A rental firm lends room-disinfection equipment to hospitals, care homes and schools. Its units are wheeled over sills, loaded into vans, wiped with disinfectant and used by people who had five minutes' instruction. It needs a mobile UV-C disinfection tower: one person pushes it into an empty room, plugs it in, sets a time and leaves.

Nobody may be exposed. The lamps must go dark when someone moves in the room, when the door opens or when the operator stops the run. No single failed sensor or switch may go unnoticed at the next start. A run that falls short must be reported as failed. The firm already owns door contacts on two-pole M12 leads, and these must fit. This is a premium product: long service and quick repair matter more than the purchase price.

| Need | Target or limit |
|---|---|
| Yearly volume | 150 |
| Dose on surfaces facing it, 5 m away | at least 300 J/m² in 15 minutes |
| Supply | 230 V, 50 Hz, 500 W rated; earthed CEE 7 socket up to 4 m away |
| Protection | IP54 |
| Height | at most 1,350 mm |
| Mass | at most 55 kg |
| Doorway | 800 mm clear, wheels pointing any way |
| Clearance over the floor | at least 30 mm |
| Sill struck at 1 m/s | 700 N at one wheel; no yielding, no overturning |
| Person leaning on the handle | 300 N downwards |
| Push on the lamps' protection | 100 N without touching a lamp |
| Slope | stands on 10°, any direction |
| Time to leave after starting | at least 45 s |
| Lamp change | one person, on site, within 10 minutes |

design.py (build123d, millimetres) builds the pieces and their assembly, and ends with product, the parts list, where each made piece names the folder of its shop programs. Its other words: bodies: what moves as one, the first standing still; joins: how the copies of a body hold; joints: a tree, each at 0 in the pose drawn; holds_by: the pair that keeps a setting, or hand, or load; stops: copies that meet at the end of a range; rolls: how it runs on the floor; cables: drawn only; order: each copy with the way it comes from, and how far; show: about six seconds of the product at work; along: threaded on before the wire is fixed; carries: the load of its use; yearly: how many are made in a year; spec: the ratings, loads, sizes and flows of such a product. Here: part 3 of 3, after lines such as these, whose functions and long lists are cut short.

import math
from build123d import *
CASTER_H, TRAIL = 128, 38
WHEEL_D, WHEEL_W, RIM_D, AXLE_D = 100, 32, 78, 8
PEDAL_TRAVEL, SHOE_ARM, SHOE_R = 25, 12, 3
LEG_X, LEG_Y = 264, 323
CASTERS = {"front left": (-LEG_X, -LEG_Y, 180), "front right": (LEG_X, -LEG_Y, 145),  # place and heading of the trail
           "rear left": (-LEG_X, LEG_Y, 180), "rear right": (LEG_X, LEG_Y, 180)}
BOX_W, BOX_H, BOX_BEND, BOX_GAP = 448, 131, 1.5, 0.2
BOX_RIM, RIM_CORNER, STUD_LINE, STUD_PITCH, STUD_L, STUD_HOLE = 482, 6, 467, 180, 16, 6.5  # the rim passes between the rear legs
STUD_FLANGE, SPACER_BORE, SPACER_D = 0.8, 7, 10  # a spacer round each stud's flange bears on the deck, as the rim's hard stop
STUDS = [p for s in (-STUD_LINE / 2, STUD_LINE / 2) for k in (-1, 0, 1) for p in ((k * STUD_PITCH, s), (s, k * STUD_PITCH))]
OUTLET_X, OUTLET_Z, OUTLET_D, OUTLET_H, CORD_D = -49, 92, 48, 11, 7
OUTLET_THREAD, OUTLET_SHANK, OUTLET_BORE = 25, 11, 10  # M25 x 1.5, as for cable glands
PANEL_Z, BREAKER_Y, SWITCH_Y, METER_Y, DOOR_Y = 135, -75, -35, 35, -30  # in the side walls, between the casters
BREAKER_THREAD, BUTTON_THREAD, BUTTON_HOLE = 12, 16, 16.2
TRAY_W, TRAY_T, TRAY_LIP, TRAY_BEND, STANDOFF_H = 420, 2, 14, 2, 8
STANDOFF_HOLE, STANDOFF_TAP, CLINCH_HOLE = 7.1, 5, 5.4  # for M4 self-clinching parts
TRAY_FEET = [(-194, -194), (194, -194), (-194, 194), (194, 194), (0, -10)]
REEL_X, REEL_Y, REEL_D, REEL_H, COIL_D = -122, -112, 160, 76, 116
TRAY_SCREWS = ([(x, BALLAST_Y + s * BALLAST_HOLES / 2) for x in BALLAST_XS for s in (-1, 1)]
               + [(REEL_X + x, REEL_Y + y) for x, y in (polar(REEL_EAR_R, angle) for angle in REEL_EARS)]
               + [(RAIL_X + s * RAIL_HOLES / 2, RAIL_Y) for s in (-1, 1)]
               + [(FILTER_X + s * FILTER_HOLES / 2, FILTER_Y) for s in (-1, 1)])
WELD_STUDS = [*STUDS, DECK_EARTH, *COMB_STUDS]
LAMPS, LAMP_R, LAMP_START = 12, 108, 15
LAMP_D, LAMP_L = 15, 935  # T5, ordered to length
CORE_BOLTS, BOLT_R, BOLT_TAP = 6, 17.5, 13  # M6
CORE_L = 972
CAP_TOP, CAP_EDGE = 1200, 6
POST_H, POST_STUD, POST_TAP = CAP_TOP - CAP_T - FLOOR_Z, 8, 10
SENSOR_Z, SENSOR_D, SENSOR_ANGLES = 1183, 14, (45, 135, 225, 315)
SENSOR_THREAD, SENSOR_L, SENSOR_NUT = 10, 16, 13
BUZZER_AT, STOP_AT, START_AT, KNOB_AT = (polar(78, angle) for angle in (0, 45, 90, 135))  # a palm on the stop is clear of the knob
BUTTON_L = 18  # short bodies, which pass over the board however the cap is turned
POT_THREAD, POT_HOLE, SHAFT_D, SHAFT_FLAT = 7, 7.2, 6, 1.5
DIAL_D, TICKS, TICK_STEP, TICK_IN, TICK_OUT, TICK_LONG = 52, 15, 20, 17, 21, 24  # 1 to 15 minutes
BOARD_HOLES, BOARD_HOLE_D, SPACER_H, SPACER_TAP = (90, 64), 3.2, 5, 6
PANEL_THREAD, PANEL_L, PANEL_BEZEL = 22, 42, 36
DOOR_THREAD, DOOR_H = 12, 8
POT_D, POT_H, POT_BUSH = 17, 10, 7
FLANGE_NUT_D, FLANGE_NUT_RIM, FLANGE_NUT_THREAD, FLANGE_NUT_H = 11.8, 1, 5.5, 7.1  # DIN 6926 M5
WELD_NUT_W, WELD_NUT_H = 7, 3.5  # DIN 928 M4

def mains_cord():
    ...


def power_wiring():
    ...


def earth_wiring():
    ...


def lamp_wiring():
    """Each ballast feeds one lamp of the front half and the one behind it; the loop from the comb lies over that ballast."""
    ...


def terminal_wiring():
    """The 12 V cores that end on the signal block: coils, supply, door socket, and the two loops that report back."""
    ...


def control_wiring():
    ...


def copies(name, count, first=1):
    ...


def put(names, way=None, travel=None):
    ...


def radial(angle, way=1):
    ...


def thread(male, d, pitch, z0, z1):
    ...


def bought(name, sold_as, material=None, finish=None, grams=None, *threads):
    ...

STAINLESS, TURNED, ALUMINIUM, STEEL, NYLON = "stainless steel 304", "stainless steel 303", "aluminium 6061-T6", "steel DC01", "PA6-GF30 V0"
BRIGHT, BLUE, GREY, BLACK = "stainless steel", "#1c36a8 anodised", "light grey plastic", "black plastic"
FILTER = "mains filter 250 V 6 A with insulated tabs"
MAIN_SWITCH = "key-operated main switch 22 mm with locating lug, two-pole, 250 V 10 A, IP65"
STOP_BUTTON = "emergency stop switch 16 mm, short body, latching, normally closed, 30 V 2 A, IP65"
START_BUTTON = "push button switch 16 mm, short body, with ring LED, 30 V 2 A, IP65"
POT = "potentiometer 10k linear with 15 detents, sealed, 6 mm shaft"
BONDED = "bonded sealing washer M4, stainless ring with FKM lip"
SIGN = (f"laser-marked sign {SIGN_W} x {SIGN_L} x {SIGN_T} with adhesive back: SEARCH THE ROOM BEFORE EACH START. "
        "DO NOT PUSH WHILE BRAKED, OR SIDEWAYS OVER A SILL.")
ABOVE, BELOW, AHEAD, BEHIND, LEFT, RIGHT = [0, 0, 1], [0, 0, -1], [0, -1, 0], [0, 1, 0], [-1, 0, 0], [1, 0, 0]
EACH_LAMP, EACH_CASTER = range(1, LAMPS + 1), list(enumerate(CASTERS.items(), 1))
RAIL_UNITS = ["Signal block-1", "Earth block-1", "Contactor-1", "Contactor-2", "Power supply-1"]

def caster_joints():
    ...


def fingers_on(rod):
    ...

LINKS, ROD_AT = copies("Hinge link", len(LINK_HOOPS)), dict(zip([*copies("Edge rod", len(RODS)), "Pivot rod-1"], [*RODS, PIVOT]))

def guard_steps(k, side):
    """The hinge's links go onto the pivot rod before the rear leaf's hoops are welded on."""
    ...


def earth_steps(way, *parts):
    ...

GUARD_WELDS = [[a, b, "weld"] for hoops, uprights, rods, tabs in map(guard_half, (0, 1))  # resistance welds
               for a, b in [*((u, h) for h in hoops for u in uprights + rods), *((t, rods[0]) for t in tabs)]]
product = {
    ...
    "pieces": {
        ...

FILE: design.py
        **bought("Door plug", "sealing plug for M12 sockets, without contacts, IP67", NYLON, BLACK, 6, thread(True, DOOR_THREAD, 1, 0, 1 - DOOR_H)),
        **bought("Contactor", "modular contactor 230 V 25 A, two-pole, coil 12 V DC 2 W, with a normally closed mirror contact to IEC 60947-4-1",
                 NYLON, GREY, 160),
        **bought("Power supply", "rail power supply 230 V to 12 V DC 15 W", NYLON, "dark grey plastic", 80),
        **bought("Earth block", "earth terminal block for DIN rail, 6 entries", NYLON, "green plastic", 60),
        **bought("Signal block", "pluggable terminal block for DIN rail, 8 poles, 12 entries", NYLON, GREY, 70),
        **bought("Mains filter", FILTER, STEEL, "zinc steel", 120), **bought("Filter tab", FILTER, NYLON, "white plastic", 1),
        **bought("Core grommet", "slit strain relief grommet for a 16 mm hole and a 5.2 mm lead", "silicone", "black rubber"),
        **bought("Pivot grommet", "push-in sealing grommet for a 7 mm hole and a 4 mm rod", "silicone", "black rubber"),
        **bought("Cord wiper", "snap-in wiper grommet for a 7 mm cord", "silicone", "black rubber"),
        **bought("Outlet seal", "gland sealing washer M25", "rubber EPDM", "black rubber"),
        **bought("Bonded seal", BONDED, STAINLESS, BRIGHT), **bought("Cap washer", BONDED, STAINLESS, BRIGHT),
        **bought("Panel seal", "ORING 28x1.5", "rubber EPDM"), **bought("Button seal", "ORING 16.5x1", "silicone"),
        **bought("Sensor seal", "ORING 10.5x1", "silicone"), **bought("Pot seal", "ORING 7.5x1", "silicone"),
        **bought("Mains plug", "rewirable earthed mains plug CEE 7/7 with cord clamp and two-pole 30 mA residual-current device, 250 V 16 A",
                 "PC V0", BLACK, 170),
        **bought("Main switch", MAIN_SWITCH, NYLON, BLACK, 45, thread(True, PANEL_THREAD, 1, 0, 8 - PANEL_L)),
        **bought("Main switch handle", MAIN_SWITCH, "brass C360", "nickel", 20),
        **bought("Hour meter", "hour meter 22 mm, 230 V, IP65", NYLON, BLACK, 25, thread(True, PANEL_THREAD, 1, 0, 8 - PANEL_L)),
        **bought("Stop switch", STOP_BUTTON, NYLON, "yellow plastic", 14, thread(True, BUTTON_THREAD, 1, 0, 8 - BUTTON_L)),
        **bought("Stop mushroom", STOP_BUTTON, NYLON, "red plastic", 6),
        **bought("Start switch", START_BUTTON, STAINLESS, BRIGHT, 16, thread(True, BUTTON_THREAD, 1, 0, 8 - BUTTON_L)),
        **bought("Start plunger", START_BUTTON, STAINLESS, BRIGHT, 4),
        **bought("Sign", SIGN, STAINLESS, BRIGHT),
        **bought("Buzzer", "panel buzzer 16 mm, 12 V 20 mA, 85 dB, IP65", NYLON, BLACK, 8, thread(True, BUTTON_THREAD, 1, 0, 8 - BUTTON_L)),
        **bought("Timer pot", POT, STEEL, "zinc steel", 10, thread(True, POT_THREAD, 0.75, 0, POT_BUSH)), **bought("Timer shaft", POT, "brass C360", "brass", 3),
        **bought("Motion sensor", "PIR motion sensor M10, 5 V, dome lens 140 degrees, 6 m, output high only while no motion, IP65", "HDPE",
                 "#a9adb0 plastic", 5, thread(True, SENSOR_THREAD, 1, 0, 4 - SENSOR_L)),
        **bought("Sensor nut", "panel nut M10 x 1", "brass C360", "nickel", None, thread(False, SENSOR_THREAD, 1, 0, 2.5)),
        **bought("Button nut", "panel nut M16 x 1", "brass C360", "nickel", None, thread(False, BUTTON_THREAD, 1, 0, 3)),
        **bought("Panel nut", "panel nut M22 x 1", "brass C360", "nickel", None, thread(False, PANEL_THREAD, 1, 0, 3)),
        **bought("Pot nut", "panel nut M7 x 0.75", "brass C360", "nickel", None, thread(False, POT_THREAD, 0.75, 0, 2)),
        **bought("Outlet nut", "gland locknut M25 x 1.5", "PA6", BLACK, None, thread(False, OUTLET_THREAD, 1.5, 0, 6)),
        **bought("Weld stud", "weld stud ISO 13918 PT M5 x 16", STAINLESS, BRIGHT, None, thread(True, 5, 0.8, STUD_FLANGE, STUD_L)),
        **bought("Latch nut", "square weld nut DIN 928 M4", STAINLESS, BRIGHT, None, thread(False, 4, 0.7, 0, WELD_NUT_H)),
        **bought("Box nut", "flanged lock nut DIN 6926 M5", STAINLESS, BRIGHT, None, thread(False, 5, 0.8, 0, FLANGE_NUT_THREAD)),
        **bought("Rim spacer", "spacer ring 7 x 10 x 3.5", STAINLESS, BRIGHT),
        **bought("Cap post", "hexagon spacer M4 x 28, male and female", "brass C360", "nickel", None,
                 thread(True, 4, 0.7, 0, -POST_STUD), thread(False, 4, 0.7, POST_H, POST_H - POST_TAP)),
        **bought("Board spacer", "hexagon spacer M3 x 5, male and female", "brass C360", "nickel", None,
                 thread(True, 3, 0.5, 0, -5), thread(False, 3, 0.5, SPACER_H, SPACER_H - 4.2)),
        **bought("Box earth lug", "ring terminal M4", "copper", "tin"), **bought("Deck earth lug", "ring terminal M5", "copper", "tin"),
        **bought("Guard earth lug", "ring terminal M4", "copper", "tin"),
        **bought("Earth spring washer", "conical spring washer DIN 6796 M4", "stainless spring steel 301", BRIGHT),
        **bought("Deck spring washer", "conical spring washer DIN 6796 M5", "stainless spring steel 301", BRIGHT),
        **bought("Standoff", "blind self-clinching standoff M4 x 8, hardened, for stainless sheet", "stainless steel 420", BRIGHT, None,
                 thread(False, 4, 0.7, STANDOFF_H, STANDOFF_H - STANDOFF_TAP)),
        **bought("Clinch nut", "CLINCH M4"),
        **{name: {"bought": size, "material": STAINLESS, "finish": BRIGHT} for name, size in {
            "Ring screw": "ISO4762 M4x12", "Holder screw": "ISO4762 M4x10", "Column bolt": "ISO4762 M6x20", "Head bolt": "ISO4762 M6x16",
            "Board screw": "ISO7380 M3x5", "Cap screw": "ISO7380 M4x10", "Knob screw": "ISO4026 M4x12",
            "Latch screw": "ISO4762 M4x10", "Tray screw": "ISO7380 M4x6",
            "Unit screw": "ISO7380 M4x6", "Earth screw": "ISO7380 M4x16", "Earth nut": "ISO4032 M4", "Earth lock nut": "ISO10511 M4",
            "Earth washer": "ISO7089 M4", "Deck base nut": "ISO4035 M5", "Deck earth washer": "ISO7089 M5",
            "Deck earth nut": "ISO7040 M5", "Comb nut": "ISO7040 M5"}.items()},
    },
    "bodies": {
        "frame": ["Deck-1"],
        **{f"{name} {body}": [f"Caster {piece}-{k}" for piece in pieces] for k, (name, _) in EACH_CASTER
           for body, pieces in (("fork", ["fork"]), ("wheel", ["wheel", "tyre"]), ("pedal", ["pedal"]))},
        "drum": ["Reel drum-1"], "switch handle": ["Main switch handle-1"], "knob": ["Timer shaft-1", "Knob-1", "Knob screw-1"],
        "start plunger": ["Start plunger-1"], "stop mushroom": ["Stop mushroom-1"],
    },
    "joins": [
        *[["Deck-1", name, "weld"] for name in ["Backing plate-1", *copies("Corner pad", 4)]],  # TIG, all round
        *[[f"Leg-{k}", f"Corner pad-{k}", "weld"] for k, _ in EACH_CASTER],
        *[["Deck-1", name, "weld"] for name in copies("Weld stud", len(WELD_STUDS))],  # stud welds
        ["Box gasket-1", "Box-1", "glue"],  # its adhesive back; its holes keep the spacers on the rim
        ["Sign-1", "Cap-1", "glue"],
        *[[name, "Core-1", "weld"] for name in copies("Core plug", 2) + copies("Spoke", 4)],  # TIG
        *[[f"Spoke-{a}", f"Handle half-{b}", "weld"] for a, b in ((1, 1), (1, 2), (2, 2), (3, 1), (3, 2), (4, 1))],
        ["Handle half-1", "Handle half-2", "weld"],
        *GUARD_WELDS, *[[f"Latch nut-{k}", f"Latch tab-{k + 2}", "weld"] for k in (1, 2)],
        *[[name, rod, "weld"] for rod in ROD_AT for name in fingers_on(rod)],  # TIG
        *[[name, "Edge rod-2", "weld"] for name in LINKS],
        *[[name, f"Edge rod-{k}", "snap"] for name in copies("Guard clip", 2) for k in (1, 3)],
        *[[f"Lamp base-{k}", f"Lamp socket-{k}", "press"] for k in EACH_LAMP],
        *[[name, "Box-1", "press"] for name in copies("Standoff", len(TRAY_FEET))],
        *[[name, "Tray-1", "press"] for name in copies("Clinch nut", len(TRAY_SCREWS))],
        *[[name, "Rail-1", "snap"] for name in RAIL_UNITS],
        *[[f"Lamp plug-{k}", f"Ballast-{(k + 1) // 2}", "press"] for k in EACH_LAMP],
        *[[f"{plug}-{k}", f"Ballast-{k}", "press"] for plug in ("Ballast plug", "Status plug") for k in range(1, 7)],
        ["Signal plug-1", "Signal block-1", "press"],
        ["Core grommet-1", "Backing plate-1", "press"], *[[f"Core grommet-{k}", f"Core plug-{k}", "press"] for k in (1, 2)],
        ["Pivot grommet-1", "Deck-1", "press"],
        ["Cord wiper-1", "Cord outlet-1", "snap"], *[[name, "Head body-1", "press"] for name in copies("Top bush", LAMPS)],
        # caster stems, column and head bolts, the cap's posts, and the screws of holders, tray and knob have threadlocker; not listed
    ],
    "joints": [
        *caster_joints(),
        {"name": "cord reel", "type": "hinge", "on": "frame", "moves": "drum", "at": [REEL_X, REEL_Y, OUTLET_Z], "axis": ABOVE,
         "range": [-15 * 360, 450], "holds_by": ["Reel drum-1", "Reel frame-1"]},  # 4.5 m more to draw out, 0.5 m to wind in; its own ratchet holds it
        {"name": "main switch", "type": "hinge", "on": "frame", "moves": "switch handle", "at": [-BOX_W / 2, SWITCH_Y, PANEL_Z], "axis": RIGHT,
         "range": [-90, 0], "holds_by": ["Main switch handle-1", "Main switch-1"]},
        {"name": "timer", "type": "hinge", "on": "frame", "moves": "knob", "at": [*KNOB_AT, CAP_TOP], "axis": BELOW,
         "range": [-TICK_STEP * (TICKS - 1) / 2, TICK_STEP * (TICKS - 1) / 2], "holds_by": ["Timer shaft-1", "Timer pot-1"]},
        {"name": "start", "type": "slide", "on": "frame", "moves": "start plunger", "at": [*START_AT, CAP_TOP], "axis": BELOW, "range": [0, 2],
         "holds_by": ["Start plunger-1", "Start switch-1"]},  # it keeps no setting: the switch's own spring brings it back up
        {"name": "stop", "type": "slide", "on": "frame", "moves": "stop mushroom", "at": [*STOP_AT, CAP_TOP], "axis": BELOW, "range": [0, 4],
         "holds_by": ["Stop mushroom-1", "Stop switch-1"]},
    ],
    "stops": [{"joint": f"{name} brake", "at": PEDAL_TRAVEL, "between": [f"Caster pedal-{k}", f"Caster tyre-{k}"]} for k, (name, _) in EACH_CASTER],
    "rolls": {"along": [1, 0, 0], "wheels": [[f"{name} wheel", f"Caster tyre-{k}"] for k, (name, _) in EACH_CASTER]},
    # Rails: 230 V 50 Hz, 2.3 A, from the plug (with its 30 mA residual-current device, test and reset buttons) through reel,
    #     breaker (6 A, reset from outside), key switch and filter; cores 1 mm2, brown and blue.
    #   Switched 230 V, 2.2 A, 444 W in the lamps and 42 W in the ballasts: through contactors 1 and 2 in series
    #     to the six ballasts (looped from plug to plug) and the hour meter.
    #   Lamps: run at 37 W and 340 mA each, from their ballast by a four-core PTFE lead.
    #   12 V DC, 0.4 A of 1.25 A: from the rail supply straight through the signal block and the eight-core lead in the core to J1 of the
    #     timer board, which is alive whenever the key is on; the buzzer (J9) and the start button's ring (J3) each have a transistor there.
    #   5 V, 15 mA: from the board's regulator, for the controller, the knob (J4) and the four motion sensors (J5 to J8).
    # Stop circuit: 12 V runs through the stop button (J2), down J1.3 and through the door socket to both contactor coils, 170 mA each, which
    #   return by one transistor each (J1.5, J1.6). The controller reads the line behind the button (READY) and behind the door (SHUT, J1.4).
    #   A start counts with the door open or shut, and the operator leaves during the 60 s delay; the lamps strike only if SHUT
    #   has read open during the delay, with READY live, and reads closed at its end. From then on the door contact drops both coils by
    #   itself, and ends the run.
    #   Each sensor holds its line high only while it is powered and sees no motion. Four transistors, one to a sensor, lie in series with
    #   the second coil, and the controller reads each line apart and drops the first: a lost plug, core or supply acts as a person does.
    #   Before each run, with the sensors warm, READY must drop and come back, and each sensor's line must then be seen both high and low
    #   as the operator walks round; until then the controller takes no start. Every stop needs a new start (J3).
    # Reports from the 230 V side, each a 12 V loop of 5 mA that reads as a fault when broken:
    #   DROPPED (J1.7) runs through the mirror contacts of both contactors. It must be closed before a start, after a run, and at the delay's
    #     end with the door shut; then open when either coil is pulled alone, and closed again each time one sensor's line is held low while
    #     the second coil is pulled. Else the controller locks out and sounds the buzzer, at the first welded contactor or transistor stuck closed.
    #   LIT (J1.8) runs through the lamp contacts of all six ballasts. It must be open before the strike, and closed from 10 s after it; the
    #     time counts only then. A dead lamp or ballast, a loose plug or a contactor that stays open ends the run as failed: the ring
    #     blinks and the buzzer chirps until the next start. Only a full run leaves the ring lit.
    # Earth: plug, reel and earth block, and from there to the box's screw, the deck's stud, the guard's pivot rod, the filter and the ballasts.
    #   Each lug lies between two plain washers on a base nut, under a spring washer and a lock nut. Holders, column and foot ring are bolted
    #   to the deck, and the head to the column, on bare metal; the latch screws bond the guard's front leaf to the rear one.
    # Lamp change, from the side: take off the guard's two screws and clips and swing its front or rear leaf open by 100 degrees; nothing is
    #   lifted, and the earth stays on. Unscrew the lamp's nut, raise the lamp 22 into its pocket, swing its foot out and lower it.
    #   Nut and O-ring go onto the new lamp, which finds its pin holes unclamped.
    # Repair: with its nuts off, the box is lowered to the floor and drawn out to the rear until its plugs are in reach; the leads' loops
    #   from the comb allow for that, and nothing that moves is open inside it. The guard lifts off once the column is unbolted.
    # The leads to the cap and the earth leads to deck and guard have 200 mm of slack, and loose cores are sleeved; drawn by their shortest way
    "cables": [mains_cord(), *power_wiring(), *earth_wiring(), *lamp_wiring(), *terminal_wiring(), *control_wiring()],
    "order": [
        put("Deck-1"), put(["Backing plate-1", *copies("Corner pad", 4)], BELOW, 30), put(copies("Leg", 4), BELOW, 30),
        put(copies("Weld stud", len(WELD_STUDS)), BELOW, 30),
        *[put([f"Caster {piece}-{k}" for piece in ("head", "fork", "wheel", "tyre", "pedal")], BELOW, 40) for k, _ in EACH_CASTER],
        put("Foot ring-1", ABOVE, 30), put(copies("Bonded seal", 4), BELOW, 10), put(copies("Ring screw", 4), BELOW, 30),
        put(copies("Lamp socket", LAMPS), ABOVE, 30), put(copies("Holder seal", LAMPS), ABOVE, 30), put(copies("Lamp holder", LAMPS), ABOVE, 40),
        put(copies("Holder screw", 2 * LAMPS), BELOW, 30),
        # the nuts stay slack until the lamps are in, and the leads get their plugs after passing the deck; one step each here
        put(copies("Lamp seal", LAMPS), ABOVE, 20), put(copies("Lamp nut", LAMPS), ABOVE, 30),
        {"group": "front guard", "steps": guard_steps(0, -1)},
        {"group": "rear guard", "steps": [*guard_steps(1, 1), put(copies("Latch nut", 2), BEHIND, 20)]},
        {"group": "guard", "steps": [put("@front guard"), put("@rear guard", BEHIND, 30), put(copies("Latch screw", 2), AHEAD, 20)]},
        put("@guard", ABOVE, 70), put(copies("Guard clip", 2), RIGHT, 20), put("Pivot grommet-1", BELOW, 30),
        *earth_steps(BELOW, "Earth nut-2", "Earth washer-2", "Guard earth lug-1", "Earth washer-4", "Earth spring washer-2", "Earth lock nut-2"),
        {"group": "column", "steps": [
            put("Core-1"), put("Core plug-1", BELOW, 40), put("Core plug-2", ABOVE, 40),
            *[put(f"Spoke-{k + 1}", radial(90 * k), 30) for k in range(4)], put("Handle half-1", AHEAD, 60), put("Handle half-2", BEHIND, 60),
            put("Core seal-1", BELOW, 20), put("Core seal-2", ABOVE, 20)]},
        # the left spoke's hole comes down over the pivot rod's tip
        put("@column", ABOVE, CORE_L), put(copies("Column bolt", CORE_BOLTS), BELOW, 40),
        put("Core grommet-1", BELOW, 20), put("Lead comb-1", BELOW, 30), put(copies("Comb nut", 2), BELOW, 30),
        {"group": "tray", "steps": [
            put("Tray-1"), put(copies("Clinch nut", len(TRAY_SCREWS)), BELOW, 10),
            put([*copies("Ballast", 6), "Rail-1"], ABOVE, 40), put(["Mains filter-1", *copies("Filter tab", 7)], ABOVE, 40),
            put(["Reel frame-1", "Reel drum-1"], ABOVE, 40),
            put(copies("Unit screw", len(TRAY_SCREWS)), ABOVE, 80), put(RAIL_UNITS, ABOVE, 30),
            put([*copies("Ballast plug", 6), *copies("Status plug", 6)], ABOVE, 20)]},
        {"group": "box", "steps": [
            put("Box-1"), put(copies("Standoff", len(TRAY_FEET)), BELOW, 20), put("@tray", ABOVE, 150), put(copies("Tray screw", len(TRAY_FEET)), ABOVE, 140),
            put(["Outlet seal-1", "Bonded seal-5"], AHEAD, 10), put("Cord outlet-1", AHEAD, 30), put("Outlet nut-1", BEHIND, 12),
            put("Cord wiper-1", BEHIND, 14), put("Earth screw-1", AHEAD, 30),
            *earth_steps(BEHIND, "Earth nut-1", "Earth washer-1", "Box earth lug-1", "Earth washer-3", "Earth spring washer-1", "Earth lock nut-1"),
            put([*copies("Panel seal", 2), "Breaker seal-1"], LEFT, 10),
            put(["Main switch-1", "Main switch handle-1"], LEFT, 60), put("Hour meter-1", LEFT, 60), put(copies("Panel nut", 2), RIGHT, 50),
            put("Breaker-1", RIGHT, 20), put("Breaker boot-1", LEFT, 20),
            put("Button seal-4", RIGHT, 10), put("Door socket-1", RIGHT, 30), put("Button nut-4", LEFT, 20), put("Door plug-1", RIGHT, 20),
            put("Box gasket-1", ABOVE, 20), put(copies("Rim spacer", len(STUDS)), ABOVE, 20), put([*copies("Lamp plug", LAMPS), "Signal plug-1"], ABOVE, 20)]},
        *earth_steps(BELOW, "Deck base nut-1", "Deck earth washer-1", "Deck earth lug-1", "Deck earth washer-2", "Deck spring washer-1", "Deck earth nut-1"),
        put("@box", BELOW, 150), put(copies("Box nut", len(STUDS)), BELOW, 20),
        # the lamps may as well be swung in last, as in service
        *[put([f"Lamp {piece}-{k}" for piece in ("base", "tube", "tip")], ABOVE, LAMP_L + 50) for k in EACH_LAMP],
        {"group": "head", "steps": [put("Head body-1"), put(copies("Top bush", LAMPS), BELOW, 20), put("Cap seal-1", ABOVE, 20)]},
        put("@head", ABOVE, 60), put(copies("Head bolt", CORE_BOLTS), ABOVE, 30), put("Core grommet-2", ABOVE, 20), put(copies("Cap post", 4), ABOVE, 20),
        put(copies("Board spacer", 4), ABOVE, 20), put("Timer board-1", ABOVE, 20), put(copies("Board screw", 4), ABOVE, 20),

        {"group": "cap", "steps": [
            put("Cap-1"), put(copies("Button seal", 3), ABOVE, 10), put("Pot seal-1", BELOW, 10),
            *[put(f"{piece}-{k}", radial(a), 30) for k, a in enumerate(SENSOR_ANGLES, 1) for piece in ("Sensor seal", "Motion sensor")],
            *[put(f"Sensor nut-{k}", radial(a, -1), 20) for k, a in enumerate(SENSOR_ANGLES, 1)],
            put(["Stop switch-1", "Stop mushroom-1"], ABOVE, 40), put(["Start switch-1", "Start plunger-1"], ABOVE, 40),
            put("Buzzer-1", ABOVE, 30), put(copies("Button nut", 3), BELOW, 40),
            put(["Timer pot-1", "Timer shaft-1"], BELOW, 40), put("Dial-1", ABOVE, 20), put("Pot nut-1", ABOVE, 20), put("Knob-1", ABOVE, 20),
            put("Knob screw-1", BEHIND, 20), put("Sign-1", ABOVE, 20)]},
        put("@cap", ABOVE, 50), put(copies("Cap washer", 4), ABOVE, 10), put(copies("Cap screw", 4), ABOVE, 20),
        put("Mains plug-1", ABOVE, 30),
    ],
    "show": [
        {"move": {"front right swivel": 180 - CASTERS["front right"][2]}, "seconds": 0.5},
        {"move": {"roll": 400, "cord reel": -360}, "seconds": 1.5},
        {"move": {f"{name} swivel": 90 for name in CASTERS}, "seconds": 0.8},
        {"move": {f"{name} brake": PEDAL_TRAVEL for name in CASTERS}, "seconds": 0.5},
        {"move": {"timer": TICK_STEP * (TICKS - 1) / 2}, "seconds": 0.6},
        {"move": {"start": 2}, "seconds": 0.3}, {"move": {"start": 0}, "seconds": 0.3},
        {"light": True, "seconds": 2},
    ],
    "carries": [{"on": ["Handle half-1"], "newtons": 300}],
    "spec": {"grams": 47000, "volts": 230, "watts": 500, "ip": 54, "size": [None, None, 1205],
             # one caster meets a sill at walking pace
             "loads": [{"on": "Caster wheel-1", "newtons": 700, "way": radial(math.degrees(math.atan2(LEG_Y, LEG_X))),
                        "at": [-LEG_X - TRAIL, -LEG_Y, WHEEL_D / 2]}]},
}
